Small and medium battery-pack workshops buy loose 18650 cells and have to match them before welding them into packs. Sorting by hand with a bench meter is slow, and one wrong cell spoils a pack. We supply machines to these workshops and need a floor-standing automatic cell sorting machine. The operator pours in cells that all point the same way and collects them by grade.

Each cell is graded by open-circuit voltage and by internal resistance at 1 kHz. The operator needs a screen, and about fifteen check cells kept at the machine and handed out singly. A cell that is missed must not end up loose inside. Some customers will later add their own insulating-ring applicator, so the machine must carry its tape roll: 82 mm across, 30 mm wide, with a core bore of 41.8 mm.

The machine works indoors, in dry and clean rooms. It is rolled into place through a 1000 mm doorway and then has to stand firm.

| Need | Target or limit |
|---|---|
| Volume | 60 machines a year |
| Cell | 18.4 mm diameter, 65 mm long, 47 g |
| Channels | 11: ten grades and one reject |
| Output | at least 70 cells a minute |
| Resolution | 0.1 milliohm, 1 mV |
| Filling | at least 400 cells |
| Each channel | at least 15 cells, with a warning before it is full |
| Size | at most 1500 long, 1000 deep, 1650 high (mm) |
| Mass | at most 320 kg |
| Supply | 220 V single phase, at most 900 W; shop air at 6 bar |
| Duty | 2,000 hours a year |
| Safety | emergency stop to ISO 13850, reach distances to ISO 13857 |
| Cost of parts | at most EUR 15,000 |

**Design reasoning**

**Eleven lanes and one meter**

Seventy cells a minute leaves 0.86 s a cell. The sorting layout has to meet that, so I start there.

One option is a conveyor past the channels with a pusher at each. That means eleven cylinders, valves and sets of switches, and every cell must be tracked along the belt. The other is one carriage that drops cells over the lanes. I take the carriage, because one servo then serves any number of lanes.

The cells lie across the machine and roll forward into the channels. A 65 mm cell in a 66 mm lane with a 4 mm divider gives a pitch of 70 mm, so eleven lanes take 770 mm of the 1500. Turned the other way the lanes would be narrow, but the cells would have to slide. At a friction of 0.2 that needs more than 11 degrees, where a rolling cell manages on 5.

**How many cells a trip**

The farthest lane lies 905.5 mm from the pick-up. At 2 m/s and 20 m/s² the return alone takes 0.91/2 + 2/20 = 0.55 s, so carrying cells singly is out. Each drop costs a dip of 0.1 s, a release of 0.05 s and a rise of 0.1 s. Picking up costs 0.35 s.

- Two cells a trip: 0.35 + 0.65 + 0.5 + 0.55 = 2.05 s, against the 1.71 s allowed.
- Four cells a trip: 0.35 + 0.85 + 1.0 + 0.55 = 2.75 s, against 3.43 s.

I choose four and plan on 3 s with settling, which is 80 a minute. The four grippers stand one behind the other, so they share a lane and the carriage visits the lanes in order.

The carriage with head and cells weighs about 2 kg, by estimate, so 20 m/s² asks 40 N plus the rotor's share. A 400 W servo gives 1.27 N m. Through a 3:1 reducer at 94 % and a pulley of 23.9 mm pitch radius, that is 1.27 × 3 × 0.94 / 0.0239 = 150 N. One motor turn moves 50 mm, so 2 m/s is 2400 rpm of the motor's 3000. A size 15 rail on a 15 x 60 mm aluminium beam guides the carriage. At each end a 9 J shock absorber takes the ½ × 2 × 2² = 4 J of the carriage at 2 m/s. A servo that still pushes with the 270 N that the belt bears adds 270 × 0.01 = 2.7 J. That leaves 2.3 J for the rotor's share, and its inertia is still to be checked.

The cell's axis lies along the travel, so only friction holds it. Each spring-closed jaw presses with 11 N through a 140-degree V. The four faces press with 11 / (2 cos 20°) = 5.9 N each, and at a friction of 0.2 they hold 4.7 N. The cell needs 0.047 × 20 = 0.94 N. If the air fails, the springs keep the jaws shut. A tension spring pulls the head up with 14 N against its weight of 7 N.

**Getting cells out of a heap**

A wide hopper would need something to orient the cells. Mine is one lane wide: 66 mm between its walls, less than the cell's diagonal of 67.6 mm, so no cell can turn. It is 600 mm deep and bridges the carriage's path, so it adds little length. A loose heap needs about 320 mm² of side area a cell. The hopper offers about 160,000 mm², room for some 500.

An eight-pocket wheel at 15 rpm doses up to 120 cells a minute. A plain induction gear motor is enough for it, and cheaper than another servo. The motor gives 4 N m, or 4 / 0.045 = 89 N on a cell caught at the rim. A clutch inside the wheel slips earlier, at 2.5 N m: 2.5 / 0.045 = 56 N. If no cell passes for 2 s, the wheel backs half a pocket and tries again.

From the wheel the cells roll down a ramp onto a cleated belt. One turn of its 24-tooth pulley is 120 mm, exactly four cleats of 30 mm, in 0.4 s. A closed-loop stepper drives it. A cell that is not picked rolls off the far end, past a photoelectric sensor on a post, into a tray that draws out at the back.

**Measuring 0.1 milliohm**

A metre of 0.25 mm² copper has 0.07 ohm, seven hundred times the resolution I need. Two-wire contact is therefore useless, and each cell end meets a coaxial probe with its own source and sense contacts. Two acetal combs lift four cells 25 mm to the probes' axis, and slides close from both sides. Four probes at 6 N ask 24 N. A 16 mm cylinder at 5 bar gives 201 × 0.5 = 100 N.

Four meters would measure at once but cost too much. One meter is switched from cell to cell by a relay board. The carriage is away for 2.4 s and feeding takes 0.7 s of that, which leaves about 0.4 s a cell.

**Lanes, bins and the slot between them**

Under the grippers lies an HDPE chute at 5 degrees. It leads into acetal bins 66.2 mm wide inside, 0.2 mm wider than the chute, so a cell meets no ledge. A bin floor takes 19 cells in a row. A sensor over the sixteenth reports the bin full, and three more cells still fit.

A bulkhead separates the bins from the carriage, and the cells roll out beneath it through a slot about 20 to 23 mm high. Only 33 mm lies between the bulkhead's face and the nearest jaw when it is open. A longer tunnel would push the test place and the carriage back.

**What sixty a year allows**

Sixty machines pay for no moulds. Even the bins, 660 a year, are laser-cut from sheet with tabs and slots and welded. Covers and doors are laser-cut, folded and painted. Simple brackets are sawn from flat bar and drilled in jigs, and parts with a shaped outline, seats or pockets are milled. The cabinet is welded from 35 mm square tube. The table is a 10 mm steel plate, thick enough to tap, so most mechanisms screw straight to it. At 1.32 × 0.88 × 0.01 × 7850 = 91 kg, less its openings, it is the heaviest piece. Shafts are C45: at the 12 mm wheel shaft's keyway, 2.5 N m gives 16 × 2500 / (π × 9.5³) = 15 MPa.

Castors rated at 200 kg carry the machine in, at about 280 / 4 = 70 kg each. On an uneven floor or a door sill two diagonal ones could bear 140 kg each, 40 kg too much for castors rated at 100 kg. The 200 kg leave 60 kg for jolts and for weight off the middle. I take low ones with nylon wheels, 84 mm high, because taller ones would raise the machine and need longer feet. Levelling feet then take over.

**Leads, assembly and service**

The carriage's hose and two cables run in an energy chain in a tray behind the bulkhead. The probe leads pass through a comb on each slide and hang in slack bows. Electrics sit on a plate and on the cabinet's floor, behind the doors.

The frame comes first, then the prewired plate, table, lift, probes and belt. The beam and carriage follow, then chute, bulkhead and hood. The hopper goes on as a unit with its wheel and motor. The check-cell magazine, with its own star wheel and pusher, stands on the hood, and a mast behind carries the tape roll. A screwed hatch reaches the servo. The rail carriages need fresh grease at intervals.

**Against the brief**

Four things that I say must change, the guard, the lid, the tray's switch and the doors' locks under reach distances, are not yet in the model that follows. All four hold up its release.

- **Cell and channels:** met, 11 lanes for 18650.
- **Output:** missed in a narrow batch, otherwise 80 a minute by calculation and to be tested with the halts for bins, hopper and tray. A bin that fills in 12 s leaves 16 / 70 min − 12 s = 1.7 s to empty it, so such a batch must be graded with closer limits that spread it over more bins.
- **Resolution:** the meter reads 0.01 milliohm and 0.1 mV; the whole chain through relays and probes is to be tested.
- **Filling:** about 500 by area; to be tested with a real heap.
- **Channel capacity:** met, 19 with a warning at 16. A narrow batch can still fill one bin in 16 / 80 min = 12 s, the price of a single row.
- **Check cells:** about twenty in the magazine; to be tested.
- **Missed cells:** not met while the tray is out, because a cell then rolls loose onto the table; otherwise to be tested. The tray holds ten in one layer at best, so its sensor stops the belt at the first cell. The same step can bring three more, and in the tray's 69 mm a cell can turn and take the room of more than three. With two of the four turned they take 2 × 67.6 + 2 × 18.4 = 172 mm of the tray's 186; whether more of them turn is for the test to show. The belt runs on only when the operator has confirmed on the screen that the tray is empty, which no sensor checks. The tray's missing switch must hold the belt while the tray is out, and let that confirmation count only after the tray has been drawn.
- **Tape roll:** met for size, carried on a 42 mm hub with 35 mm for its 30. The 41.8 mm core sits 0.2 mm tight; how well it goes on is to be tried.
- **Screen:** met, a 19-inch monitor on the hood.
- **Size and doorway:** met, 1360 x 880 x 1489 mm over housing and lamp, of 1500 x 1000 x 1650; the 880 passes the 1000 mm door.
- **Standing firm:** met, the carriage tips hardest when a shock absorber stops it, with about 4 / 0.01 × 0.9 = 360 N m, and the weight, if central, holds with 280 × 9.81 × 0.56 = 1540 N m about the feet.
- **Mass:** met, 280 kg of 320.
- **Supply:** motors, supplies, computer, meter and screen add up to 880 W of rating before losses. They never all run full, as the carriage's 40 N at 2 m/s take 80 W of the servo's 400, but the 900 W is to be measured. The air is regulated to 5 bar.
- **Duty:** at 70 a minute the head cylinder makes 17.5 × 5 × 60 × 2000 = 10.5 million double strokes a year. Its life is to be tested, and I treat it as a wearing part. The head's spring works as often, and each probe is pressed 17.5 × 60 × 2000 = 2.1 million times a year; both lives are to be checked with the makers.
- **Emergency stop:** the servo brakes at once, and 0.3 s later its power and the air drop; to be tested. Whether one contactor and one dump valve reach ISO 13850's performance level c is to be worked out.
- **Reach distances:** missed. Fingers pass the slot under the bulkhead and can come closer to the jaws than ISO 13857 allows. The hopper has no lid, so a hand can also reach the wheel, 315 mm below its rim; there the clutch limits the force to 56 N. A guard over bins and slot must, when opened, stop the carriage and its head before a hand gets there; each emptying then halts sorting, so the output is to be tested with these halts. Ten bins that fill evenly take 160 cells, and a halt to empty them all may last only 160 / 70 min − 160 / 80 min = 17 s. From the bins' front a hand at 1.6 m/s is at the jaws in 0.39 / 1.6 = 0.24 s, but the head's air drops only after 0.3 s. So the guard's hinge and switch are to be worked out, with a lock or a faster drop of the air. A lid on the hopper must stop the wheel in the same way. There a hand needs 0.315 / 1.6 = 0.2 s, and the wheel's motor has no brake, so its run-on is to be measured before I choose between a brake and a lock. With the tray for missed cells drawn out, fingers pass its opening of 76 x 25 mm and reach the belt's cleats 0.2 m inside. A switch at the tray must stop the belt as soon as the tray moves, and keep it still until the tray is back. The tray fills the opening until its 189 mm are out, which leaves the belt 0.189 / 1.6 = 0.12 s to stop. Only magnets hold the cabinet's doors, with mains terminals and the lift's moving yoke behind them, so the doors must get locks with a key.
- **Cost:** not costed; the parts are to be priced against the EUR 15,000 before release. The single meter, the induction motor and the mould-free bins serve it.

design.py (build123d, millimetres) builds the pieces and their assembly, and ends with product, the parts list, where each made piece names the folder of its shop programs. Its other words: bodies: what moves as one, the first standing still; joins: how the copies of a body hold; joints: a tree, each at 0 in the pose drawn; stops: copies that meet at the end of a range; couples: gears, screws, belts and cables; springs: their two ends; cables: drawn only; order: each copy with the way it comes from, and how far; show: about six seconds of the product at work; carries: the load of its use; yearly: how many are made in a year; spec: the ratings, loads, sizes and flows of such a product; drives: what moves each axis; tools: tool points with their payload. Part 1 of 6:

FILE: design.py
"""Automatic sorter for cylindrical cells, 11 channels, set up for 18650.

A wave wheel takes the cells from the hopper and a cleated belt carries them back to the test place. A lift raises four
at a time between four-wire probes; four grippers on a servo carriage then drop each over the lane of its grade.
"""
import math
import re
from typing import NamedTuple

from build123d import *


# ---------------------------------------------------------------- sizes

# Cabinet
TUBE, TUBE_WALL, TUBE_R = 35, 2.5, 4
HALF, FRAME_Z, FRAME_TOP = 603, 100, 652
DEPTH = 790
INNER, OPEN_Z0, OPEN_Z1 = HALF - TUBE, FRAME_Z + TUBE, FRAME_TOP - TUBE
POST_X, FRAME_MID = HALF - TUBE / 2, (FRAME_Z + FRAME_TOP) / 2
RAIL_ZS, RAIL_YS = (FRAME_Z + TUBE / 2, FRAME_TOP - TUBE / 2), (TUBE / 2, DEPTH - TUBE / 2)
CROSS_XS, CROSS_YS, REAR_POST_XS = (-150, 250), (120, DEPTH - 120), (-100, 480)
FOOT_X, CASTOR_X, FOOT_Y, FOOT_D = INNER - 9, 436, 76, 92  # the feet's studs rise inside the side rails and level by 14 either way
FOOT_PLATE, FOOT_PLATE_X, FOOT_PLATE_T = (212, 108), 494, 16
CASTOR_Z, CASTOR_D, CASTOR_TRAIL, CASTOR_HOLES = FRAME_Z - FOOT_PLATE_T, 63, 28, (61.5, 51.5)
SHEET, THIN = 2, 1.5
DOOR_W, DOOR_H, DOOR_D, DOOR_GAP, DOOR_SWING = 545, 477.5, 20, 3, 110
DOOR_X, DOOR_Z = INNER - DOOR_GAP - DOOR_W / 2, OPEN_Z0 + 1.6 + DOOR_H / 2
PIVOT_X, PIVOT_Y, PIVOT, PIVOT_HOLE, CATCH_X, CATCH_Z = INNER - DOOR_GAP - 10, 8, (8, 6), 8.3, 38, 520
HANDLE_X, HANDLE, HANDLE_HOLE = 63, (40, 98), (33, 86)
TABLE_L, TABLE_W, TABLE_T, TABLE_R, TABLE_Y = 1320, 880, 10, 12, -45
TOP = FRAME_TOP + TABLE_T
GROMMET_D, GROMMETS = 32, {"box": (-525, 470), "probe": (-306, 352), "meter": (-320, 560), "motor": (-315, 275), "housing": (-340, 700), "servo": (548, 606), "bar": (549, 385)}

# Hood, rear housing, post and reel
HOOD_X0, HOOD_X1, HOOD_Y0, HOOD_Y1, HOOD_TOP, HOOD_LIP, PILLAR_X = -265, 660, 195, 640, 937, 904, 546
FLANGE, HOUSING_FLANGE, CHEEK_Y, HOOD_HOLE = 22, 19, 333, (420, 800)
HATCH, HATCH_AT, HATCH_LAP, PILLAR_HOLES = (160, 200), (560, 800), 18, [(295, 780), (295, 916)]
CLIP_X = 114
WIDE_GROMMET, NARROW_GROMMET, LEAD_HOLE, HOUSING_HOLE = 36, 22, 10, (-305, 690)
HOUSING_X0, HOUSING_X1, HOUSING_Y0, HOUSING_Y1, HOUSING_Z0, HOUSING_TOP = -700, -275, 515, 833, 617, 917
WINDOW_X, WINDOW_Z, NOTCH_X, NOTCH_Y = -668, 871, -475, 549
LIP_X, LIP_Y, LIP_Y1, LIP_TOP = -681, 736, HOUSING_Y1 - 8, 1008
MAST, MAST_X, MAST_Y, MAST_TOP, MAST_FOOT, PLATE = (60, 40), -405, 700, 1381, (114, 62), 6
DUCT, DUCT_TOP = (10, 20), 1373
REEL_X, REEL_Z, REEL_D, HUB_D, HUB_L, WASHER_GAP = -208, 1381, 82, 42, 39.3, 0.7
REEL_ARM = [(-440, 1120), (-330, 1120), (-180, 1290), (-180, 1385), (-226, 1444), (-266, 1334), (-300, 1230), (-440, 1230)]
BOX_X0, BOX_X1, BOX_Y0, BOX_Y1, BOX_TOP, STOP_AT = -563, -455, 305, 505, 749, (-538, 368)
CLEAT, CLEAT_X = (30, 12, 16), -509
LAMP_AT, MAST_LAMP_Z = (604, 455), 1343
MONITOR_X, MONITOR_Y, MONITOR_Z, MONITOR = -144, 375, 1150, (444, 284)
TIDY, TIDY_AT = (96, 20, 36), (-214, 605)

# Cell and hopper: the change parts for 18650; those for the other formats are left off
CELL_D, CELL_L, CELL_X, LANE = 18.4, 65, -413, 66  # the lane is narrower than the cell's diagonal of 67.6, so that no cell can turn in it
LEFT_X, RIGHT_X, WALL_T, GUARD_T = CELL_X - LANE / 2, CELL_X + LANE / 2, 8, 5
HOPPER_Y0, HOPPER_Y1, HOPPER_TOP, FRONT_Z, FRONT_T = 80, 680, 1245, 933, 3
LEG_Y, BRIDGE_Z = 330, 942  # the walls bridge the carriage's way
FRONT_SCREW_X, FRONT_SCREW_ZS = -437, (1227, 1152, 1088, 1059, 1012, 986)
BASE_Y0, BASE_T, CROSS_Y, CROSS_TOP = 70, 12, 256, 795
WHEEL_Y, WHEEL_Z, WHEEL_D, WHEEL_L, POCKETS, POCKET_D, POCKET_R = 190, 885, 90, 65, 8, 19.4, 35.5
SHROUD_R, WHEEL_BORE = WHEEL_D / 2 + 1.5, 15
CLUTCH_D, CLUTCH_L, CLUTCH_U, CLUTCH_SCREW_R, CLUTCH_ROOM = 38, 34, 7.5, 15, 38.2  # the slip clutch lies in the wheel, its flange CLUTCH_U right of the middle
OPEN_FROM, OPEN_TO, THROAT_KNEE, THROAT_TOP = -15, 125, (308, 900), 950  # the wheel lies open to the heap between these angles, so that no arch of cells stands
STACK_Y, STACK_W, STACK_Z = 305, 20, 718
SLOPE, SLOPE_FROM, SLOPE_L, SLOPE_T = 8, (312, 963), 357, 12  # the hopper's floor
HOUSE, HOUSE_T, HOUSE_LIP, HEAD_L = 70, 18, 23, 70
MOTOR_X = RIGHT_X + WALL_T + HOUSE_T
KEY_US, KEY_L, KEY_W, KEY_FLOOR = (MOTOR_X + HEAD_L / 2 - CELL_X, CLUTCH_U - CLUTCH_L / 2), 28, 4, 3.5  # DIN 6885 keys 4 x 4 in gearbox and clutch
B6001, B608 = (12, 17.1, 28, 8), (8, 12.5, 22, 7)  # bore, inner ring, outside, width
SEAT_608, END_WASHER = B608[2] - 0.01, 3  # the seat is M7
SENSOR_BLOCK, SENSOR_BLOCK_AT = (100, 20, 46), (-431, 246, 780)
STACK_EYE, EYE_D, SOCKET_AT, GUARD_HOLE, BOX_HOLE = (-438, 776), 9, (-468, 792), (196, 792), (-505, 322)

# Feed belt, lift and probes
T5, HTD = dict(pitch=5, back=0.5, land=0.5, tooth=1.2, root=2.65, tip=1.8), dict(pitch=5, back=1.2, land=0.57, tooth=2, root=3.4, tip=2)
FEED_TEETH, FEED_W, IDLER_Y, DRIVE_Y, FEED_Z = 24, 25, 300, 600, 678.5
FEED_R = FEED_TEETH * T5["pitch"] / (2 * math.pi)
PITCH, CLEAT_W, CLEAT_H, CLEAT_FOOT = 30, 8, 12, (4, 1.5)  # a cleat is welded on by a narrow foot over a tooth, where the belt hardly bends
FRAME_U, FRAME_Y0, FRAME_Y1, FRAME_H, BAR_YS, FEED_SLOT, SEAT_LIP = LANE / 2 - WALL_T, 286, 641, 695, (340, 520), 6, 18
RUN_OFF, CATCH_TRAY, CATCH_Y = (35, 9), (72, 22), FRAME_Y1 + 3
STEPPER_HOLES, SPACER_L = 47.14, 40  # NEMA 23
COUPLING_D, COUPLING_L, COUPLING_BORE, COUPLING_U = 20, 25, 8.5, -LANE / 2 - 2  # each shaft enters its hub by 8 and stays clear of the disc
TEST_Y, TEST_Z, STROKE, PROBE_STROKE = 410, 727, 25, 10
TEST_YS = [TEST_Y + (k - 1.5) * PITCH for k in range(4)]
COMB_U, COMB_T, COMB_Z0, COMB_TOP, ROD_L = 19, 10, 672.5, 697, 140
RODS = [(CELL_X + u, TEST_Y + v) for u in (-COMB_U, COMB_U) for v in (-PITCH, PITCH)]
BLOCK, BLOCK_GAP, BUSH_D, BLOCK_Z, BLOCK_FLOOR, YOKE_Z = (96, 90), 58, 12, 622, 644, COMB_Z0 - ROD_L
CYLINDER, CYLINDER_HOLES, CYLINDER_DEAD, ROD_OUT = 29, 18, 35, 4.5  # compact cylinder, 16 bore
MINI_H, MINI_HOLES = 13, (15, 20)  # size 12 miniature rail
PROBE_U, PROBE_WALL, PROBE_SLIDE_U, PROBE_PUSH_Z, PROBE_TOP = 52, 10, 73.5, 703, 738
BRACKET_U, BRACKET = PROBE_U + PROBE_WALL + ROD_OUT + CYLINDER_DEAD + PROBE_STROKE, (10, 36)
LEAD_US, LEAD_COMB, PROBE_HALF = [97.5 - 3.5 * k for k in range(4)], (52, 3, 26), 2 * PITCH - 2  # the probes' leads pass side by side through a comb on their slide
ARCH_Y, ARCH_W, ARCH_U, ARCH_L, ARCH_TOP = 498, 28, 45, 75, TEST_Z  # the lead bridge over the belt
LEAD_BLOCK, CLEAT_EYE = (40, 24, 14), (TEST_Y + 3 * PITCH + CLEAT_W / 2, 705)  # the sensor sees a cleat's edge when the pockets stand over the combs
CATCH_EYE = (DRIVE_Y + 32, 698)  # every cell that rolls off the belt passes here, clear of the cleats

# Bins, chute and sensor bar
BINS, BIN_PITCH, BIN_X0, BIN_W, BIN_Y0, BIN_Y1, BIN_H, BIN_REAR_H = 11, 70, -242.5, 69.2, -42, 315, 73, 94
BIN_X1, BIN_SIDE_T, BIN_T, BIN_RISE_YS = BIN_X0 + BINS * BIN_PITCH, 1.5, 3, (165, 245)
LANES = [BIN_X0 + (k + 0.5) * BIN_PITCH for k in range(BINS)]
BIN_SLOPE, BIN_FLOOR_L, BIN_BACK_Z = 4.5, 351.8, 680
BIN_TAB, BIN_TAB_VS = 20, [45 + 90 * k for k in range(4)]
LOCATOR_Y, LOCATOR_Y1, BRIDGE, TONGUE = 20, 340, 16, 66
CHUTE_Y0, CHUTE_Y1, CHUTE_Z, CHUTE_SLOPE, CHUTE_L, CHUTE_TOP, CHUTE_T = BIN_Y1 + 1, 490, 704.3, 5, 170, 738, 4
RIDGE, RIDGE_ANGLE, CHUTE_POST = 1.7, 30, (12, 25)  # the dividers' tops lead a cell in from 3.7 aside
BAR_Y0, BAR_W, BAR_Z, BAR_T, BAR_POST = 220, 55, 766, 6, (12, 40)
POST_XS = (BIN_X0 - (CHUTE_T + BAR_POST[0]) / 2, BIN_X1 + (CHUTE_T + BAR_POST[0]) / 2)
BAR_X0, BAR_X1 = POST_XS[0] - BAR_POST[0] / 2, POST_XS[1] + BAR_POST[0] / 2
BIN_SENSORS = [(x - 20, 246) for x in LANES]  # over the 16th of a bin's 19 cells, so that three more still fit; they also see that the bin is there
PLUG_AT = (502, 252)

# Fixed guards round the sorting axis: the bulkhead behind the sensor bar, and two covers between stop box and hood
WALL_Y, WALL_TOP, TUNNEL_Y, TUNNEL_Z = CHUTE_Y0 + 3, HOOD_LIP - 2, 346, 727  # the cells roll out through a tunnel 22 high
COVER_X, COVER_SEAM_X, COVER_Y0, COVER_Z = NOTCH_X + 1, -368, LEG_Y + 1, HOUSING_TOP + 1

# Sorting axis
BEAM_X0, BEAM_X1, BEAM_Y, BEAM_Z, BEAM_T, BEAM_H = -462, 652, 531, 900, 15, 60
UPRIGHT_XS, PROFILE = (-220, 480), 40  # 40 x 80 slot profile, slot 8
RAIL_X0, RAIL_L, RAIL_H, RAIL_PITCH, RAIL_HOLES, HOME_X, RUNNER_L = -405, 1000, 28, 60, 26, -358, 61.4  # size 15 profile rail
SORT_TEETH, SORT_W, SORT_IDLER_X, SORT_DRIVE_X, SORT_Y, REDUCTION = 30, 15, -438, 622, 518, 3
SORT_R = SORT_TEETH * HTD["pitch"] / (2 * math.pi)
LAST_LANE, OVERRUN, SERVO_Y, SERVO_Z = LANES[-1] - CELL_X, 6, 602, 850
TRAVEL, PULLEY_GUARD = (-OVERRUN, LAST_LANE + OVERRUN), (26, 32)
CARRIAGE_Y, CARRIAGE_T, CARRIAGE_Z0, ARM_X, ARM_Y, ARM_TOP = BEAM_Y - RAIL_H, 8, 864, -450, 383, 895.5
SLIDE_Y, SLIDE_Z, HEAD_X, HEAD_TOP, PUSH_X = 445, 842, ARM_X + CARRIAGE_T + MINI_H, 823, -396
GRIP_Z, JAW_STROKE, JAW_RESERVE, JAW_W, JAW_BACK, FINGER, PINION_R = TEST_Z + STROKE, 3, 1, 16, 11.8, (1.5, 5.5), 2.5
SPRING_X, SPRING_ZS, SPRING_D, SPRING_WIRE, SPRING_COILS, SPRING_FREE = (ARM_X + CARRIAGE_T + HEAD_X) / 2, (797, 887), 10, 1, 34, 51  # 14 N hold the head's 7 N up without air
POST_D = 4
SPRING_L = SPRING_ZS[1] - SPRING_ZS[0] - POST_D
SORT_SLOT, REDUCER_PILOT = (8, 12.1), 40
CLAMP_L, CLAMP_W, CLAMP_Z0, CLAMP_Z = 50, 23, 852, BEAM_Z - SORT_R - HTD["back"]
# The clamp block trips a limit switch and meets a shock absorber at each end of TRAVEL; rail and covers leave room for the absorber's stroke of 10
BUFFER_XS, BUFFER_Y, BUFFER_Z = (HOME_X + TRAVEL[0] - CLAMP_L / 2, HOME_X + TRAVEL[1] + CLAMP_L / 2), 517, 860
BUFFER_ROD, BUFFER_BLOCK, BUFFER_EAR = 18, (76, 20), (20, 26)
SWITCH_XS = (BUFFER_XS[0], BUFFER_XS[0] + 20, BUFFER_XS[1])  # left limit, home, right limit
HARNESS_X, TRAY_X0, TRAY_X1, TRAY_Y1, TRAY_Z, TRAY_LIP = -412, HOOD_X0 + 7, 600, 371, 828, 13
# The energy chain's 31 links of 20 reach the whole travel; its lower run lies in the tray, its upper one carries itself
CHAIN, CHAIN_ROOM, CHAIN_R, CHAIN_END = (27, 15), 20, 38, (20, 4.5)  # outside, width inside, radius of the bow; an end bracket's length and floor
CHAIN_XS, CHAIN_Y, CHAIN_Z = (55, -375), 351.5, TRAY_Z + THIN + CHAIN[1] / 2  # the fixed and the moving end

# Magazine on the hood: it takes twenty check cells, two layers deep, and sets them out for the operator, three at most
MAG_X0, MAG_X1, MAG_Y, MAG_TOP, MAG_SIDE_Z, MAG_T = 213, 436, 622, 1213, 1056, 8
MAG_Z, MAG_FOOT_W = HOOD_TOP + MAG_T, 80
STAR_X, STAR_Z, STAR_D, STAR_POCKETS, STAR_R, STAR_BORE = 351, 1023, 56, 6, 21.5, (5, 18)
MAG_SLOPES = {"Long magazine slope": (222, 1057, -10, 100), "Short magazine slope": (380, 1046, 12, 48)}  # x, z, angle, length
PUSHER_X, PUSHER_Y, PUSHER_Z = 237, MAG_Y - LANE / 2, MAG_Z + 20
MAG_STOP, MAG_STOP_Y = (40, 14), 579

# Electrics in the cabinet
FLOOR_Z, PANEL_Y, DIN_Z, TERMINAL_PITCH = OPEN_Z0 + SHEET, DEPTH - TUBE - SHEET, 510, 9
DIN_UNITS = {"Breaker": (-85, 36, 82, 72), "Contactor": (-35, 45, 77, 80), "Safety relay": (12, 45, 99, 114), "Supply 24 V": (57, 40, 125, 113),
             "Supply 48 V": (112, 63, 125, 113), "Motor relay": (165, 22.5, 90, 65), "PLC": (295, 220, 90, 80), "Terminal row": (445, 62, 55, 50),
             "Motor fuse": (482, 9, 72, 56)}  # x, width, height, depth
PLATE_UNITS = {"Mains filter": ([-60], 50, 85, 40), "Stepper drive": ([170, 240], 34, 118, 76), "Servo drive": ([380], 45, 160, 140)}
UNIT_Z, FAN_AT, INLET_AT, AIR_AT, SWITCH_AT, RESET_AT = 290, (-400, 480), (-220, 220), (-520, 260), (220, 550), (130, 550)
INLET_HOLE, INLET_SCREWS = (27.5, 20), 40  # IEC 60320 C14
EARTH_BAR, EARTH_BAR_AT, PLATE_EARTH_X, EARTH_WAYS = (130, 12, 12), (-240, 670), 55, 11
STUD_L, STUD_FLANGE, LUG_T, LUG_L, LUG_D, LOCK_T = 10, 0.8, 0.8, 17.8, 4.9, 0.6
PC_AT, METER_AT, VALVES_AT, BOARD_AT, BOARD, BOARD_HOLES = (40, 300), (-322, 230), (-420, 560), (-505, 250), (100, 150), (90, 140)
METER_L, METER_SOCKETS = 295, [(52, 63), (52, 33), (70, 48), (88, 63), (88, 33)]  # source, guard, sense
BOARD_T, BOARD_R, STANDOFF = 1.6, 3, (4.2, 12)
CHANNEL_YS, PROBE_PLUG_X, METER_PLUG, CONTROL_PLUG = (-39, -13, 13, 39), 40, (0, -64), (0, 64)  # on the scanner board

# ---------------------------------------------------------------- layout

EAST, WEST, REAR, FRONT, UP, DOWN = (1, 0, 0), (-1, 0, 0), (0, 1, 0), (0, -1, 0), (0, 0, 1), (0, 0, -1)


def aimed(point, way, across=None):
    """The place at point whose z axis points along way."""
    return Plane(point, x_dir=across or (REAR if abs(way[0]) else EAST), z_dir=way).location


def pairs(a, b, da, db):
    """The corners of a rectangle da x db about a, b."""
    return [(a + i * da / 2, b + j * db / 2) for i in (-1, 1) for j in (-1, 1)]


def polar(centre, r, degrees):
    return centre[0] + r * math.cos(math.radians(degrees)), centre[1] + r * math.sin(math.radians(degrees))


CORNERS = [(s, y) for y in (FOOT_Y, DEPTH - FOOT_Y) for s in (-1, 1)]
SIDES = [Pos(CELL_X, TEST_Y, 0), Pos(CELL_X, TEST_Y, 0) * Rot(0, 0, 180)]  # the right and the left probe slide
HANDS = [Pos(CELL_X, y, GRIP_Z) for y in TEST_YS]
SLOT_NUTS = [(x + s * PROFILE / 2, BEAM_Z + s * 21) for x in UPRIGHT_XS for s in (-1, 1)]
STEPPER_X = LEFT_X - SPACER_L
STEPPER_SCREWS = [polar((DRIVE_Y, FEED_Z), STEPPER_HOLES / math.sqrt(2), a) for a in (0, 180, 270)]  # the motor stands on a corner: no screw lies in the cells' way
LIFT_AT = aimed((CELL_X, TEST_Y, BLOCK_Z), DOWN)
HEAD_LIFT_AT = aimed((PUSH_X, TEST_Y, ARM_TOP), DOWN, FRONT)
PUSHER_AT = aimed((PUSHER_X, PUSHER_Y, PUSHER_Z), EAST, UP)
PROBE_ATS = [side * aimed((BRACKET_U, 0, PROBE_PUSH_Z), WEST, UP) for side in SIDES]
CASTORS = [Pos(s * CASTOR_X, y, CASTOR_Z) for s, y in CORNERS]
DOORS = [Pos(-DOOR_X, 0, DOOR_Z), Pos(DOOR_X, 0, DOOR_Z) * Rot(0, 180, 0)]
WHEEL_BEARINGS = [aimed((MOTOR_X - k * B6001[3], WHEEL_Y, WHEEL_Z), EAST) for k in (2, 1)]
EARTH_XS = [EARTH_BAR_AT[0] + TERMINAL_PITCH * (k - EARTH_WAYS // 2) for k in range(EARTH_WAYS)]
EARTH_STUDS = {**{f"Door-{k}": aimed((s * (PIVOT_X - 50), THIN, DOOR_Z), REAR, DOWN) for k, s in ((1, -1), (2, 1))},
               "Right panel-1": aimed((HALF, 120, 260), WEST, DOWN), "Left panel-1": aimed((-HALF, EARTH_BAR_AT[1], 310), EAST, DOWN),
               "Rear panel-1": aimed((EARTH_XS[5], DEPTH, 300), FRONT, DOWN), "Centre post-2": aimed((REAR_POST_XS[0] - TUBE / 2, RAIL_YS[1], 215), WEST, DOWN),
               "Table-1": aimed((-215, EARTH_BAR_AT[1], FRAME_TOP), DOWN, WEST), "Hood side-1": aimed((HOOD_X1 - SHEET, 378, 730), WEST, DOWN),
               "Housing right side-1": aimed((HOUSING_X1 - SHEET, 672, 752), WEST, DOWN), "Floor panel-1": aimed((-205, 725, FLOOR_Z), UP, WEST)}
LUGS = {sheet: stud * Pos(0, 0, STUD_FLANGE + LOCK_T) for sheet, stud in EARTH_STUDS.items()}
LUGS["inlet"] = LUGS["Floor panel-1"] * Pos(0, 0, LUG_T) * Rot(0, 0, 180)  # the second lug on the floor's stud
PIVOTS = [aimed((s * PIVOT_X, PIVOT_Y, z), way) for z, way in ((OPEN_Z0, UP), (OPEN_Z1, DOWN)) for s in (-1, 1)]
PROBES = [side * aimed((PROBE_U, y - TEST_Y, TEST_Z), WEST) for side in SIDES for y in TEST_YS]
REEL_AT = aimed((REEL_X, MAST_Y + MAST[1] / 2, REEL_Z), FRONT)
BUFFER_BLOCKS = [Pos(x, BEAM_Y, BUFFER_Z) * Rot(0, turn, 0) for x, turn in zip(BUFFER_XS, (180, 0))]
CHAIN_ENDS = {name: Pos(x, CHAIN_Y, CHAIN_Z - CHAIN[1] / 2 + 2 * CHAIN_R * k) for k, (name, x) in enumerate(zip(("Energy chain foot", "Energy chain head"), CHAIN_XS))}
LEAD_COMBS = [side * Pos(PROBE_U, s * (PROBE_HALF + LEAD_COMB[1] / 2), PROBE_TOP) for side, s in zip(SIDES, (1, -1))]
SMALL_BEARINGS = [*[aimed((CELL_X + s * FRAME_U, DRIVE_Y, FEED_Z), (s, 0, 0)) for s in (-1, 1)],
                  *[aimed((CELL_X + s * 8, IDLER_Y, FEED_Z), (s, 0, 0)) for s in (-1, 1)],
                  *[aimed((SORT_IDLER_X, BEAM_Y - 3 - k * B608[3], BEAM_Z), FRONT) for k in (0, 1)]]

PLACES = {
    "Corner post": [Pos(s * POST_X, y, FRAME_MID) for y in RAIL_YS for s in (-1, 1)],
    "Centre post": [Pos(0, RAIL_YS[0], FRAME_MID), *[Pos(x, RAIL_YS[1], FRAME_MID) * Rot(0, 0, 180) for x in REAR_POST_XS]],
    "Front rail": [Pos(0, RAIL_YS[0], z) * Rot(0, turn, 0) for z, turn in zip(RAIL_ZS, (0, 180))],
    "Rear rail": [Pos(0, RAIL_YS[1], z) for z in RAIL_ZS],
    "Side rail": [Pos(s * POST_X, DEPTH / 2, z) * Rot(0, 0, 90 + 90 * s) for z in RAIL_ZS for s in (-1, 1)],
    "Cross rail": [Pos(x, DEPTH / 2, z) for z in RAIL_ZS for x in CROSS_XS],
    "Foot plate": [Pos(s * FOOT_PLATE_X, y, CASTOR_Z + FOOT_PLATE_T / 2) * Rot(0, 90 + 90 * s, 0) for s, y in CORNERS],
    "Foot pad": [Pos(s * FOOT_X, y, 0) for s, y in CORNERS],
    "Castor plate": CASTORS,
    "Castor fork": CASTORS,
    "Castor wheel": [place * Pos(CASTOR_TRAIL, 0, CASTOR_D / 2 - CASTOR_Z) for place in CASTORS],
    "Floor panel": [Pos(0, DEPTH / 2, OPEN_Z0)],
    "Left panel": [Pos(-HALF, DEPTH / 2, FRAME_MID)],
    "Right panel": [Pos(HALF, DEPTH / 2, FRAME_MID)],
    "Rear panel": [Pos(0, DEPTH, FRAME_MID)],
    "Mounting plate": [Pos(sum(REAR_POST_XS) / 2, PANEL_Y, FRAME_MID)],
    "Door": DOORS,
    "Handle": [place * Pos(DOOR_X - HANDLE_X, 0, 0) for place in DOORS],
    "Door washer": [Pos(s * PIVOT_X, PIVOT_Y, z) for z in (OPEN_Z0, DOOR_Z + DOOR_H / 2) for s in (-1, 1)],
    "Door pivot": PIVOTS,
    "Weld stud": [*EARTH_STUDS.values()],
    "Lock washer": [stud * Pos(0, 0, STUD_FLANGE) for stud in EARTH_STUDS.values()],
    "Earth lug": [*LUGS.values()],
    "Earth nut": [lug * Pos(0, 0, LUG_T) for sheet, lug in LUGS.items() if sheet != "Floor panel-1"],
    "Catch strip": [Pos(0, TUBE, CATCH_Z)],
    "Table": [Pos(0, TABLE_Y + TABLE_W / 2, FRAME_TOP)],
    "Grommet": [aimed((x, y, TOP), DOWN) for x, y in GROMMETS.values()],
    "Wide grommet": [aimed((HOOD_HOLE[0], HOOD_Y1, HOOD_HOLE[1]), FRONT), aimed((*HOUSING_HOLE, HOUSING_TOP), DOWN)],
    "Narrow grommet": [*[aimed((PILLAR_X, y, z), EAST) for y, z in PILLAR_HOLES], aimed((MAST_X, MAST_Y, HOUSING_TOP), DOWN)],
    "Lead grommet": [aimed((*BOX_HOLE, BOX_TOP), DOWN)],
    "Hood": [Pos(HOOD_X0, HOOD_Y0, HOOD_TOP)],
    "Hood side": [Pos(HOOD_X1, HOOD_Y0, TOP)],
    "Hood cheek": [Pos(HOOD_X0, HOOD_Y0, TOP)],
    "Pillar wall": [Pos(PILLAR_X, HOOD_Y0, TOP)],
    "Hood hatch": [Pos(HATCH_AT[0], HOOD_Y1, HATCH_AT[1])],
    "Edge clip": [Pos(CLIP_X, HOOD_Y0, HOOD_LIP)],
    "Harness tray": [Pos(TRAY_X0, WALL_Y, TRAY_Z)],
    "Bulkhead": [Pos(HOOD_X0, WALL_Y, TUNNEL_Z)],
    "Left axis cover": [Pos(COVER_X, COVER_Y0, BOX_TOP)],
    "Right axis cover": [Pos(COVER_SEAM_X, COVER_Y0, TOP)],
    "Housing": [Pos(HOUSING_X0, HOUSING_Y0, HOUSING_TOP)],
    "Housing left side": [Pos(HOUSING_X0, HOUSING_Y0, HOUSING_Z0)],
    "Housing right side": [Pos(HOUSING_X1, NOTCH_Y, TOP)],
    "Housing panel": [Pos(WINDOW_X, HOUSING_Y0, TOP)],
    "Housing lip": [Pos(LIP_X, LIP_Y, HOUSING_TOP)],
    "Housing lid": [Pos(LIP_X, LIP_Y, LIP_TOP)],
    "Mast": [Pos(MAST_X, MAST_Y, HOUSING_TOP + PLATE)],
    "Mast foot": [Pos(MAST_X, MAST_Y, HOUSING_TOP)],
    "Mast cap": [Pos(MAST_X, MAST_Y, MAST_TOP - SHEET)],
    "Mast duct": [Pos(MAST_X - (MAST[0] + DUCT[0]) / 2, MAST_Y, HOUSING_TOP + PLATE)],
    "Reel arm": [Pos(REEL_X, MAST_Y + MAST[1] / 2, REEL_Z)],
    "Reel washer": [REEL_AT],
    "Reel hub": [REEL_AT * Pos(0, 0, WASHER_GAP)],
    "Tape roll": [REEL_AT * Pos(0, 0, WASHER_GAP + 4)],
    "Reel nut": [REEL_AT * aimed((0, 0, -PLATE), DOWN)],
    "Mast lamp": [Pos(MAST_X + MAST[0] / 2, MAST_Y, MAST_LAMP_Z)],
    "Hood lamp": [Pos(*LAMP_AT, HOOD_TOP)],
    "Stop box": [Pos(BOX_X0, BOX_Y0, BOX_TOP)],
    "Box cleat": [Pos(CLEAT_X, y, TOP) * Rot(0, 0, turn) for y, turn in ((BOX_Y0 + THIN + CLEAT[1] / 2, 0), (BOX_Y1 - THIN - CLEAT[1] / 2, 180))],
    **{name: [Pos(*STOP_AT, BOX_TOP)] for name in ("Stop button", "Stop collar")},
    "Monitor": [Pos(MONITOR_X, MONITOR_Y, HOOD_TOP)],
    "Keyboard": [Pos(-34, 272, HOOD_TOP)],
    "Mouse pad": [Pos(330, 395, HOOD_TOP)],
    "Mouse": [Pos(303, 395, HOOD_TOP + 2)],
    "Lead clamp": [Pos(*TIDY_AT, HOOD_TOP)],
    "Hopper base": [Pos(CELL_X, BASE_Y0, TOP)],
    "Hopper wall": [Pos(RIGHT_X, HOPPER_Y0, TOP)],
    "Hopper guard": [Pos(LEFT_X, HOPPER_Y0, TOP)],
    "Hopper front": [Pos(CELL_X, HOPPER_Y0, FRONT_Z)],
    "Front spacer": [Pos(CELL_X, HOPPER_Y0, FRONT_Z)],
    "Rear spacer": [Pos(CELL_X, HOPPER_Y1, HOPPER_TOP)],
    "Hopper floor": [Pos(CELL_X, *SLOPE_FROM) * Rot(SLOPE, 0, 0)],
    "Cross plate": [Pos(CELL_X, CROSS_Y, TOP)],
    "Stack plate": [Pos(CELL_X, STACK_Y + STACK_W / 2, STACK_Z)],
    "Sensor block": [Pos(*SENSOR_BLOCK_AT)],
    **{name: [Pos(CELL_X, WHEEL_Y, WHEEL_Z)] for name in ("Wheel guard", "Throat", "Ramp")},
    **{name: [aimed((CELL_X, WHEEL_Y, WHEEL_Z), EAST)] for name in ("Wave wheel", "Wheel shaft", "Slip clutch")},
    "Wheel key": [Pos(CELL_X + u, WHEEL_Y, WHEEL_Z) for u in KEY_US],
    **{name: [Pos(MOTOR_X, WHEEL_Y, WHEEL_Z)] for name in ("Bearing housing", "Gear motor", "Gear motor output")},
    "Wheel bearing inner": WHEEL_BEARINGS,
    "Wheel bearing outer": WHEEL_BEARINGS,
    "End washer": [aimed((MOTOR_X + HEAD_L, WHEEL_Y, WHEEL_Z), EAST), aimed((SORT_DRIVE_X, SORT_Y - 10, BEAM_Z), FRONT), aimed((SORT_IDLER_X, BEAM_Y + BEAM_T, BEAM_Z), REAR),
                   aimed((CELL_X + CLUTCH_U - CLUTCH_L, WHEEL_Y, WHEEL_Z), WEST)],
    "Small bearing inner": SMALL_BEARINGS,
    "Small bearing outer": SMALL_BEARINGS,
    "Left belt frame": [Pos(CELL_X - FRAME_U, DRIVE_Y, FEED_Z)],
    "Right belt frame": [Pos(CELL_X + FRAME_U, DRIVE_Y, FEED_Z)],
    "Belt bar": [Pos(CELL_X, y, FEED_Z) for y in BAR_YS],
    "Belt bed": [Pos(CELL_X, sum(BAR_YS) / 2, FEED_Z + 5)],
    "Cell guide": [side * Pos(LANE / 2, 0, 684) for side in SIDES],
    "Feed belt": [aimed((CELL_X, IDLER_Y, FEED_Z), EAST)],
    **{name: [aimed((CELL_X, IDLER_Y, FEED_Z), EAST)] for name in ("Feed idler", "Feed idler axle")},
    **{name: [aimed((CELL_X, DRIVE_Y, FEED_Z), EAST)] for name in ("Feed shaft", "Feed pulley")},
    "Coupling": [aimed((CELL_X + COUPLING_U, DRIVE_Y, FEED_Z), WEST)],
    "Motor spacer": [aimed((LEFT_X, y, z), WEST) for y, z in STEPPER_SCREWS],
    **{name: [aimed((STEPPER_X, DRIVE_Y, FEED_Z), EAST) * Rot(0, 0, 45)] for name in ("Feed stepper", "Feed stepper shaft")},
    "Catch tray": [Pos(CELL_X, CATCH_Y, TOP)],
    "Lift block": [Pos(CELL_X, TEST_Y, BLOCK_Z)],
    "Lift bush": [Pos(x, y, BLOCK_Z) for x, y in RODS],
    "Lift rod": [Pos(x, y, YOKE_Z) for x, y in RODS],
    "Lift yoke": [Pos(CELL_X, TEST_Y, YOKE_Z)],
    "Lift comb": [Pos(CELL_X + u, TEST_Y, COMB_Z0) for u in (-COMB_U, COMB_U)],
    "Cylinder": [LIFT_AT, HEAD_LIFT_AT, PUSHER_AT],
    "Cylinder rod": [LIFT_AT * Pos(0, 0, STROKE), HEAD_LIFT_AT, PUSHER_AT],
    "Probe cylinder": PROBE_ATS,
    "Probe cylinder rod": PROBE_ATS,
    "Probe rail": [side * Pos(PROBE_SLIDE_U, 0, TOP) for side in SIDES],
    "Probe runner": [side * Pos(PROBE_SLIDE_U, 0, TOP) for side in SIDES],
    "Probe block": [side * Pos(PROBE_U, 0, TOP + MINI_H) for side in SIDES],
    "Probe bracket": [side * Pos(BRACKET_U, 0, TOP) for side in SIDES],
    "Probe": PROBES,
    "Probe nut": [probe * aimed((0, 0, -PROBE_WALL), DOWN) for probe in PROBES],
    "Lead comb": LEAD_COMBS,
    "Lead bridge": [Pos(CELL_X, ARCH_Y, TOP)],
    "Lead block": [Pos(CELL_X, ARCH_Y, ARCH_TOP)],
    "Tray post": [Pos(CELL_X + ARCH_U, CATCH_EYE[0], TOP)],
    "Upright": [Pos(x, BEAM_Y + BEAM_T + PROFILE / 2, TOP) for x in UPRIGHT_XS],
    "Slot nut": [Pos(x, BEAM_Y + BEAM_T, z) for x, z in SLOT_NUTS],
    "Beam": [Pos(BEAM_X0, BEAM_Y, BEAM_Z)],
    "Buffer block": BUFFER_BLOCKS,
    "Sort rail": [aimed((RAIL_X0, BEAM_Y, BEAM_Z), FRONT)],
    "Sort runner": [aimed((HOME_X, BEAM_Y, BEAM_Z), FRONT)],
    "Sort belt": [aimed((SORT_IDLER_X, SORT_Y, BEAM_Z), FRONT)],
    "Sort idler": [aimed((SORT_IDLER_X, SORT_Y, BEAM_Z), FRONT)],
    "Sort idler axle": [aimed((SORT_IDLER_X, BEAM_Y, BEAM_Z), FRONT)],
    "Axle washer": [aimed((SORT_IDLER_X, BEAM_Y - 3 - 2 * B608[3], BEAM_Z), FRONT)],
    "Sort pulley": [aimed((SORT_DRIVE_X, SORT_Y, BEAM_Z), FRONT)],
    **{name: [Pos(SORT_DRIVE_X, BEAM_Y + BEAM_T, BEAM_Z)] for name in ("Reducer", "Reducer output")},
    **{name: [Pos(SORT_DRIVE_X, SERVO_Y, SERVO_Z)] for name in ("Reducer input", "Servo", "Servo shaft")},
    "Pulley guard": [Pos(SORT_DRIVE_X, BEAM_Y - PULLEY_GUARD[1], BEAM_Z)],
    "Carriage plate": [Pos(HOME_X, CARRIAGE_Y, BEAM_Z)],
    "Clamp block": [Pos(HOME_X, CARRIAGE_Y, CLAMP_Z)],
    "Clamp comb": [Pos(HOME_X, CARRIAGE_Y, CLAMP_Z)],
    "Carriage arm": [Pos(ARM_X, SLIDE_Y, ARM_TOP)],
    "Carriage top": [Pos(PUSH_X, TEST_Y, ARM_TOP)],
    "Carriage valves": [Pos(HARNESS_X, 459, ARM_TOP + CARRIAGE_T)],
    "Harness arm": [Pos(HARNESS_X, ARM_Y, ARM_TOP + CARRIAGE_T)],
    **{name: [end] for name, end in CHAIN_ENDS.items()},
    "Head rail": [aimed((ARM_X + CARRIAGE_T, SLIDE_Y, SLIDE_Z - 4), EAST, UP)],
    "Head runner": [aimed((ARM_X + CARRIAGE_T, SLIDE_Y, SLIDE_Z), EAST, UP)],
    "Head plate": [Pos(HEAD_X, TEST_Y, HEAD_TOP)],
    "Head lug": [Pos(PUSH_X, TEST_Y, HEAD_TOP)],
    "Head spring": [Pos(SPRING_X, TEST_Y, SPRING_ZS[0] + POST_D / 2)],
    "Gripper": HANDS,
    "Gripper pinion": HANDS,
    "Finger": [hand * Rot(0, 0, turn) for hand in HANDS for turn in (0, 180)],
    "Jaw": [hand * Rot(0, 0, turn) for hand in HANDS for turn in (0, 180)],
    "Cell": [hand * aimed((-CELL_L / 2, 0, 0), EAST) for hand in HANDS],
    "Bin side": [Pos(x + s * (BIN_W - BIN_SIDE_T) / 2, BIN_Y0, TOP) for x in LANES for s in (-1, 1)],
    "Bin front": [Pos(x, BIN_Y0, TOP) for x in LANES],
    "Bin floor": [Pos(x, BIN_Y0 + BIN_T, TOP + BIN_T) * Rot(BIN_SLOPE, 0, 0) * Pos(0, 0, -BIN_T / 2) for x in LANES],
    "Bin back": [Pos(x, BIN_Y1, BIN_BACK_Z) for x in LANES],
    "Bin locator": [Pos(LANES[BINS // 2], LOCATOR_Y, TOP)],
    "Bin guide": [Pos(x, 72, TOP) * Rot(0, 0, turn) for x, turn in ((BIN_X0 - 1, 0), (BIN_X1 + 1, 180))],
    "Chute floor": [Pos((BIN_X0 + BIN_X1) / 2, CHUTE_Y0, CHUTE_Z) * Rot(CHUTE_SLOPE, 0, 0)],
    "Chute divider": [Pos(BIN_X0 + k * BIN_PITCH, CHUTE_Y0, TOP) for k in range(BINS + 1)],
    "Chute post": [Pos(x, WALL_Y + CHUTE_POST[1] / 2, TOP) for x in POST_XS],
    "Bar post": [Pos(x, BAR_Y0 + BAR_W / 2, TOP) for x in POST_XS],
    "Sensor bar": [Pos(BAR_X0, BAR_Y0, BAR_Z)],
    "Sensor plug": [Pos(*PLUG_AT, BAR_Z + BAR_T)],
    "Magazine foot": [Pos(MAG_X0, MAG_Y, HOOD_TOP)],
    "Magazine back": [Pos(STAR_X, MAG_Y, STAR_Z)],
    "Magazine side": [Pos(x, MAG_Y, MAG_SIDE_Z) for x in (MAG_X0 + MAG_T / 2, MAG_X1 - MAG_T / 2)],
    **{name: [Pos(x, MAG_Y, z) * Rot(0, -angle, 0)] for name, (x, z, angle, _) in MAG_SLOPES.items()},
    "Magazine stop": [Pos(MAG_X1 - MAG_T / 2, MAG_STOP_Y, MAG_Z)],
    "Star guard": [Pos(STAR_X, MAG_Y, STAR_Z)],
    "Star wheel": [aimed((STAR_X, MAG_Y - 1, STAR_Z), FRONT)],
    **{name: [aimed((STAR_X, MAG_Y + MAG_T, STAR_Z), FRONT)] for name in ("Star stepper", "Star stepper shaft")},
    "Pusher bracket": [Pos(PUSHER_X, PUSHER_Y, MAG_Z)],
    "Pusher": [Pos(PUSHER_X + CYLINDER_DEAD + STROKE + ROD_OUT, PUSHER_Y, PUSHER_Z)],
    "DIN rail": [Pos(sum(REAR_POST_XS) / 2, PANEL_Y, DIN_Z)],
    **{name: [Pos(x, PANEL_Y, DIN_Z)] for name, (x, *_) in DIN_UNITS.items()},
    **{name: [Pos(x, PANEL_Y, UNIT_Z) for x in xs] for name, (xs, *_) in PLATE_UNITS.items()},
    "Computer": [Pos(*PC_AT, FLOOR_Z)],
    "Meter": [Pos(*METER_AT, FLOOR_Z)],
    "Valve manifold": [Pos(*VALVES_AT, FLOOR_Z)],
    "Scanner board": [Pos(*BOARD_AT, OPEN_Z0 + STANDOFF[1])],
    "Standoff": [Pos(x, y, OPEN_Z0) for x, y in pairs(*BOARD_AT, *BOARD_HOLES)],
    "Earth bar": [Pos(*EARTH_BAR_AT, FLOOR_Z), aimed((PLATE_EARTH_X, PANEL_Y, UNIT_Z), FRONT)],
    "Fan": [aimed((FAN_AT[0], DEPTH, FAN_AT[1]), FRONT)],
    "Air regulator": [Pos(AIR_AT[0], DEPTH, AIR_AT[1])],
    "Main switch": [aimed((HALF, *SWITCH_AT), WEST)],
    "Main switch knob": [aimed((HALF, *SWITCH_AT), WEST)],
    "Reset button": [aimed((HALF + SHEET, *RESET_AT), EAST)],
    "Contact block": [Pos(*STOP_AT, BOX_TOP - THIN), aimed((HALF, *RESET_AT), EAST)],
    **{name: [aimed((INLET_AT[0], DEPTH + SHEET, INLET_AT[1]), REAR)] for name in ("Mains inlet", "Inlet boot")},
}

# ---------------------------------------------------------------- screws and other threaded parts

COARSE = {3: 0.5, 4: 0.7, 5: 0.8, 6: 1, 8: 1.25}
CLEAR = {3: 3.4, 4: 4.5, 5: 5.5, 6: 6.6, 8: 9}
CAP_HEAD = {3: 5.5, 4: 7, 5: 8.5, 6: 10, 8: 13}
STANDARDS = {"Cap screw": "ISO4762", "Button screw": "ISO7380", "Flat screw": "ISO10642", "Set screw": "ISO4026"}
THREADED = {"Foot stud": (16, 2, 30), "Door magnet": (5, 0.8, 10), "Reel axle": (8, 1.25, 13), "Bin sensor": (12, 1, 10), "Beam switch": (8, 1, 18), "Probe": (8, 1, 18),
            "Hopper sensor": (8, 1, 7.5), "Stack sensor": (8, 1, 58), "Buffer": (12, 1, BUFFER_EAR[0]), "Air fitting": (5, 0.8, 3.5), "Thumb screw": (5, 0.8, 45),
            "Lead socket": (8, 1, 20), "Cleat sensor": (8, 1, 12), "Spring post": (4, 0.7, 7)}  # diameter, pitch, length
NUTS = {"Reel nut": (8, 13, 6.8, 0), "Probe nut": (8, 13, 4, 0), "Fan nut": (4, 7, 3.2, 1.8), "Inlet nut": (3, 5.5, 2.4, 1.6), "Earth nut": (5, 8, 4.7, 0)}  # thread, across flats, height, nylon ring
RIVET_NUTS = {4: (6, 6.9, 4.7, 8, 4.5), 5: (7, 7.9, 5.6, 9, 5.5), 6: (9, 9.9, 7.2, 10.5, 6.5)}  # hole, head, the neck's bore, length as set, length of thread


class Fixing(NamedTuple):
    copy: str  # the screw
    at: Vector  # the middle of the face that bears
    way: Vector  # where the shank points
    d: float
    pitch: float
    length: float
    through: tuple  # copies with a clearance hole
    into: str  # the copy with the thread
    grip: float  # from the bearing face to the thread's mouth
    wall: float  # length of a thread that goes right through; 0 for a blind one
    sunk: float  # depth of the counterbore


FIXINGS, RIVETED = [], []


def nearest(name, point):
    """The copy of a piece whose origin lies nearest to point; a copy's own name stands."""
    if name not in PLACES:
        return name
    gaps = [(place.position - point).length for place in PLACES[name]]
    return f"{name}-{gaps.index(min(gaps)) + 1}"


def size_of(screw):
    """Diameter, pitch and length."""
    size = re.search(r"M(\d+)x(\d+)", screw)
    return THREADED.get(screw) or (int(size[1]), COARSE[int(size[1])], int(size[2]))


def fix(screw, points, way, through, into, grip, wall=0, sunk=0, on=Location()):
    """Lists a row of like screws: at points (in the frame on), pointing along way, through some pieces into another."""
    d, pitch, length = size_of(screw)
    for point in points:
        place = on * aimed(point, tuple(-v for v in way))
        at, to = place.position, -place.z_axis.direction
        PLACES.setdefault(screw, []).append(place)
        FIXINGS.append(Fixing(f"{screw}-{len(PLACES[screw])}", at, to, d, pitch, length, tuple(nearest(name, at) for name in through), nearest(into, at + to * grip), grip, wall, sunk))


def under_table(screw, points, into):
    fix(screw, [(x, y, FRAME_TOP) for x, y in points], UP, ["Table"], into, TABLE_T)


def into_sheet(screw, points, way, through, sheet, grip, wall=SHEET, on=Location()):
    """Screws into rivet nuts that are set flush in a sheet or in a tube's wall."""
    d, pitch, _ = size_of(screw)
    nut, (*_, length, thread) = f"Rivet nut M{d}", RIVET_NUTS[d]
    for point in points:
        place = on * aimed(Vector(point) + Vector(way) * grip, tuple(-v for v in way))
        PLACES.setdefault(nut, []).append(place)
        RIVETED.append(Fixing(f"{nut}-{len(PLACES[nut])}", place.position, -place.z_axis.direction, d, pitch, length, (nearest(sheet, place.position),), "", wall, 0, 0))
    fix(screw, points, way, through, nut, grip + length - thread, thread, on=on)


def bolt(screw, points, way, through, nut, grip, on=Location()):
    """Screws that go right through, with a nut behind."""
    PLACES[nut] = [on * aimed(Vector(point) + Vector(way) * grip, way) for point in points]
    fix(screw, points, way, through, nut, grip, NUTS[nut][2], on=on)


# Every screw in a part that moves, and every set screw and shaft-end screw, goes in with medium thread locker.
# Cabinet
fix("Foot stud", [(s * FOOT_X, y, CASTOR_Z) for s, y in CORNERS], UP, [], "Foot plate", 0, FOOT_PLATE_T)
for castor in CASTORS:
    fix("Cap screw M8x16", [(x, y, -4) for x, y in pairs(0, 0, *CASTOR_HOLES)], UP, ["Castor plate"], "Foot plate", 4, FOOT_PLATE_T, on=castor)
into_sheet("Button screw M6x12", [(x, y, FLOOR_Z) for x in CROSS_XS for y in CROSS_YS], DOWN, ["Floor panel"], "Cross rail", SHEET, TUBE_WALL)
for s, panel in ((-1, "Left panel"), (1, "Right panel")):
    into_sheet("Button screw M5x12", [(s * (HALF + SHEET), y, z) for y in (160, DEPTH / 2, DEPTH - 160) for z in RAIL_ZS], (-s, 0, 0), [panel], "Side rail", SHEET, TUBE_WALL)
into_sheet("Button screw M5x12", [(x, DEPTH + SHEET, z) for x in (-520, -175, 175, 520) for z in RAIL_ZS], FRONT, ["Rear panel"], "Rear rail", SHEET, TUBE_WALL)
into_sheet("Button screw M5x12", [(x, PANEL_Y, FRAME_MID + v) for x in REAR_POST_XS for v in (-195, 195)], REAR, ["Mounting plate"], "Centre post", SHEET, TUBE_WALL)
into_sheet("Button screw M5x12", [(0, TUBE + SHEET, CATCH_Z + v) for v in (-9, 9)], FRONT, ["Catch strip"], "Centre post", SHEET, TUBE_WALL)
into_sheet("Door magnet", [(s * CATCH_X, TUBE, CATCH_Z) for s in (-1, 1)], REAR, [], "Catch strip", 0)
for pivot in PIVOTS:
    into_sheet("Button screw M5x16", [(0, 0, PIVOT[1])], DOWN, ["Door pivot"], "Front rail", PIVOT[1], TUBE_WALL, on=pivot)
into_sheet("Flat screw M6x20", [(x, y, TOP) for x in CROSS_XS for y in CROSS_YS], DOWN, ["Table"], "Cross rail", TABLE_T, TUBE_WALL)
into_sheet("Flat screw M6x20", [(s * POST_X, CROSS_YS[1], TOP) for s in (-1, 1)], DOWN, ["Table"], "Side rail", TABLE_T, TUBE_WALL)

# Covers
COVER_FEET = {"Hood side": [(HOOD_X1 - 13, y) for y in (240, 470)], "Hood cheek": [(HOOD_X0 - 11, y) for y in (245, 315)], "Hood": [(x, HOOD_Y1 + 13) for x in (-240, 180, 635)],
              "Housing": [(x, HOUSING_Y1 - 10) for x in (-630, -310)], "Housing right side": [(HOUSING_X1 - 13, y) for y in (655, 735)], "Housing panel": [(x, HOUSING_Y0 + 13) for x in (-635, -490)]}
for cover, feet in COVER_FEET.items():
    into_sheet("Cap screw M5x20", [(x, y, FRAME_TOP) for x, y in feet], UP, ["Table"], cover, TABLE_T)
into_sheet("Button screw M4x10", [(HATCH_AT[0] + u, HOOD_Y1 + SHEET, HATCH_AT[1] + s * (HATCH[1] + HATCH_LAP) / 2) for u, s in ((-70, -1), (70, -1), (0, 1))], FRONT, ["Hood hatch"], "Hood", SHEET)
fix("Button screw M4x10", [(x, WALL_Y - SHEET, 750) for x in POST_XS], REAR, ["Bulkhead"], "Chute post", SHEET)
into_sheet("Button screw M4x10", [(LANES[BINS // 2] + u, WALL_Y - SHEET, WALL_TOP - 7) for u in (-340, 0, 340)], REAR, ["Bulkhead"], "Harness tray", SHEET, THIN)
into_sheet("Button screw M4x10", [(COVER_X - 11, y, BOX_TOP + SHEET) for y in (380, 470)], DOWN, ["Left axis cover"], "Stop box", SHEET, THIN)
fix("Button screw M5x10", [(x, COVER_Y0 - 13, TOP + SHEET) for x in (-355, -300)], DOWN, ["Right axis cover"], "Table", SHEET, TABLE_T)
for cover, x in (("Left axis cover", -452), ("Right axis cover", -320)):
    fix("Button screw M4x8", [(x, BEAM_Y + BEAM_T + SHEET, COVER_Z + 6.5)], FRONT, [cover], "Beam", SHEET)
for cleat in PLACES["Box cleat"]:
    fix("Cap screw M4x16", [(u, 0, -TABLE_T) for u in (-9, 9)], UP, ["Table"], "Box cleat", TABLE_T, CLEAT[2], on=cleat)
    fix("Button screw M4x8", [(0, -CLEAT[1] / 2 - THIN, CLEAT[2] / 2)], REAR, ["Stop box"], "Box cleat", THIN, CLEAT[1], on=cleat)
into_sheet("Cap screw M5x16", [(x, y, HOUSING_TOP + PLATE) for x, y in pairs(MAST_X, MAST_Y, 96, 44)], DOWN, ["Mast foot"], "Housing", PLATE)
into_sheet("Cap screw M5x16", [(x, MAST_Y + MAST[1] / 2 + PLATE, z) for x, z in pairs(MAST_X, 1175, 36, 80)], FRONT, ["Reel arm"], "Mast", PLATE, TUBE_WALL)
fix("Reel axle", [(REEL_X, MAST_Y + MAST[1] / 2, REEL_Z)], REAR, [], "Reel arm", 0, PLATE)
into_sheet("Button screw M4x12", [(MAST_X + MAST[0] / 2 + 4, MAST_Y + v, MAST_LAMP_Z - 28) for v in (-10, 10)], WEST, ["Mast lamp"], "Mast", 4, TUBE_WALL)
into_sheet("Button screw M4x16", [(*polar(LAMP_AT, 30, a), HOOD_TOP + 8) for a in (90, 210, 330)], DOWN, ["Hood lamp"], "Hood", 8)
into_sheet("Thumb screw", [(TIDY_AT[0] + u, TIDY_AT[1], HOOD_TOP + TIDY[2]) for u in (-36, -10)], DOWN, ["Lead clamp"], "Hood", TIDY[2])

# Hopper: each spacer is screwed to the wall on one side and to the guard on the other
SPACERS = {"Hopper base": [(110, TOP + 6), (230, TOP + 6)], "Cross plate": [(CROSS_Y + 4, 690), (CROSS_Y + 4, 740)], "Ramp": [(200, 820), (280, 750)],
           "Wheel guard": [(108, 865), (120, 905)], "Throat": [(260, 865), (308, 875)], "Stack plate": [(STACK_Y + 14, 760), (STACK_Y + 14, 815)],
           "Front spacer": [(HOPPER_Y0 + 10, 950), (HOPPER_Y0 + 10, 1190)], "Rear spacer": [(HOPPER_Y1 - 6, 1030), (HOPPER_Y1 - 6, 1215)],
           "Hopper floor": [polar(polar(SLOPE_FROM, SLOPE_T / 2, SLOPE - 90), s, SLOPE) for s in (40, SLOPE_L - 40)]}
for spacer, spots in SPACERS.items():
    fix("Cap screw M4x20", [(RIGHT_X + WALL_T, y, z) for y, z in spots], WEST, ["Hopper wall"], spacer, WALL_T)
    fix("Button screw M4x16", [(LEFT_X - GUARD_T, y, z) for y, z in spots], EAST, ["Hopper guard"], spacer, GUARD_T)

fix("Flat screw M5x20", [(CELL_X + u, y, TOP + BASE_T) for u in (-18, 18) for y in (90, 150, 210)], DOWN, ["Hopper base"], "Table", BASE_T, TABLE_T)
fix("Button screw M4x12", [(FRONT_SCREW_X, HOPPER_Y0 - FRONT_T, z) for z in FRONT_SCREW_ZS], REAR, ["Hopper front"], "Front spacer", FRONT_T)
into_sheet("Flat screw M5x25", [(CELL_X, HOPPER_Y1 - 12, z) for z in (1070, 1180)], REAR, ["Rear spacer"], "Mast", 12, TUBE_WALL)
fix("Flat screw M5x16", [(RIGHT_X, *polar((WHEEL_Y, WHEEL_Z), 26, a)) for a in (0, 90, 180, 270)], EAST, ["Hopper wall"], "Bearing housing", WALL_T, HOUSE_T)
fix("Cap screw M5x80", [(MOTOR_X + HEAD_L, y, z) for y, z in pairs(WHEEL_Y, WHEEL_Z, 50, 50)], WEST, ["Gear motor"], "Bearing housing", HEAD_L, HOUSE_T)
fix("Button screw M5x12", [(MOTOR_X + HEAD_L + END_WASHER, WHEEL_Y, WHEEL_Z)], WEST, ["End washer"], "Wheel shaft", END_WASHER + 1)
fix("Button screw M5x12", [(CELL_X + CLUTCH_U - CLUTCH_L - END_WASHER, WHEEL_Y, WHEEL_Z)], EAST, ["End washer"], "Wheel shaft", END_WASHER + 0.5)
fix("Cap screw M4x25", [(*polar((0, 0), CLUTCH_SCREW_R, a), WHEEL_L / 2 - 6) for a in (60, 180, 300)], DOWN, ["Wave wheel"], "Slip clutch", WHEEL_L / 2 - 6 - CLUTCH_U, sunk=6, on=PLACES["Wave wheel"][0])
fix("Cap screw M4x25", [(x, CROSS_Y - SENSOR_BLOCK[1], z) for x in (-431, -398) for z in (763, 790)], REAR, ["Sensor block"], "Cross plate", SENSOR_BLOCK[1], WALL_T)
fix("Stack sensor", [(STACK_EYE[0], CROSS_Y - SENSOR_BLOCK[1], STACK_EYE[1])], REAR, [], "Sensor block", 0, SENSOR_BLOCK[1])
fix("Lead socket", [(SOCKET_AT[0], CROSS_Y - SENSOR_BLOCK[1], SOCKET_AT[1])], REAR, [], "Sensor block", 0, SENSOR_BLOCK[1])
fix("Hopper sensor", [(RIGHT_X + WALL_T, 250, 962)], WEST, [], "Hopper wall", 0, WALL_T)
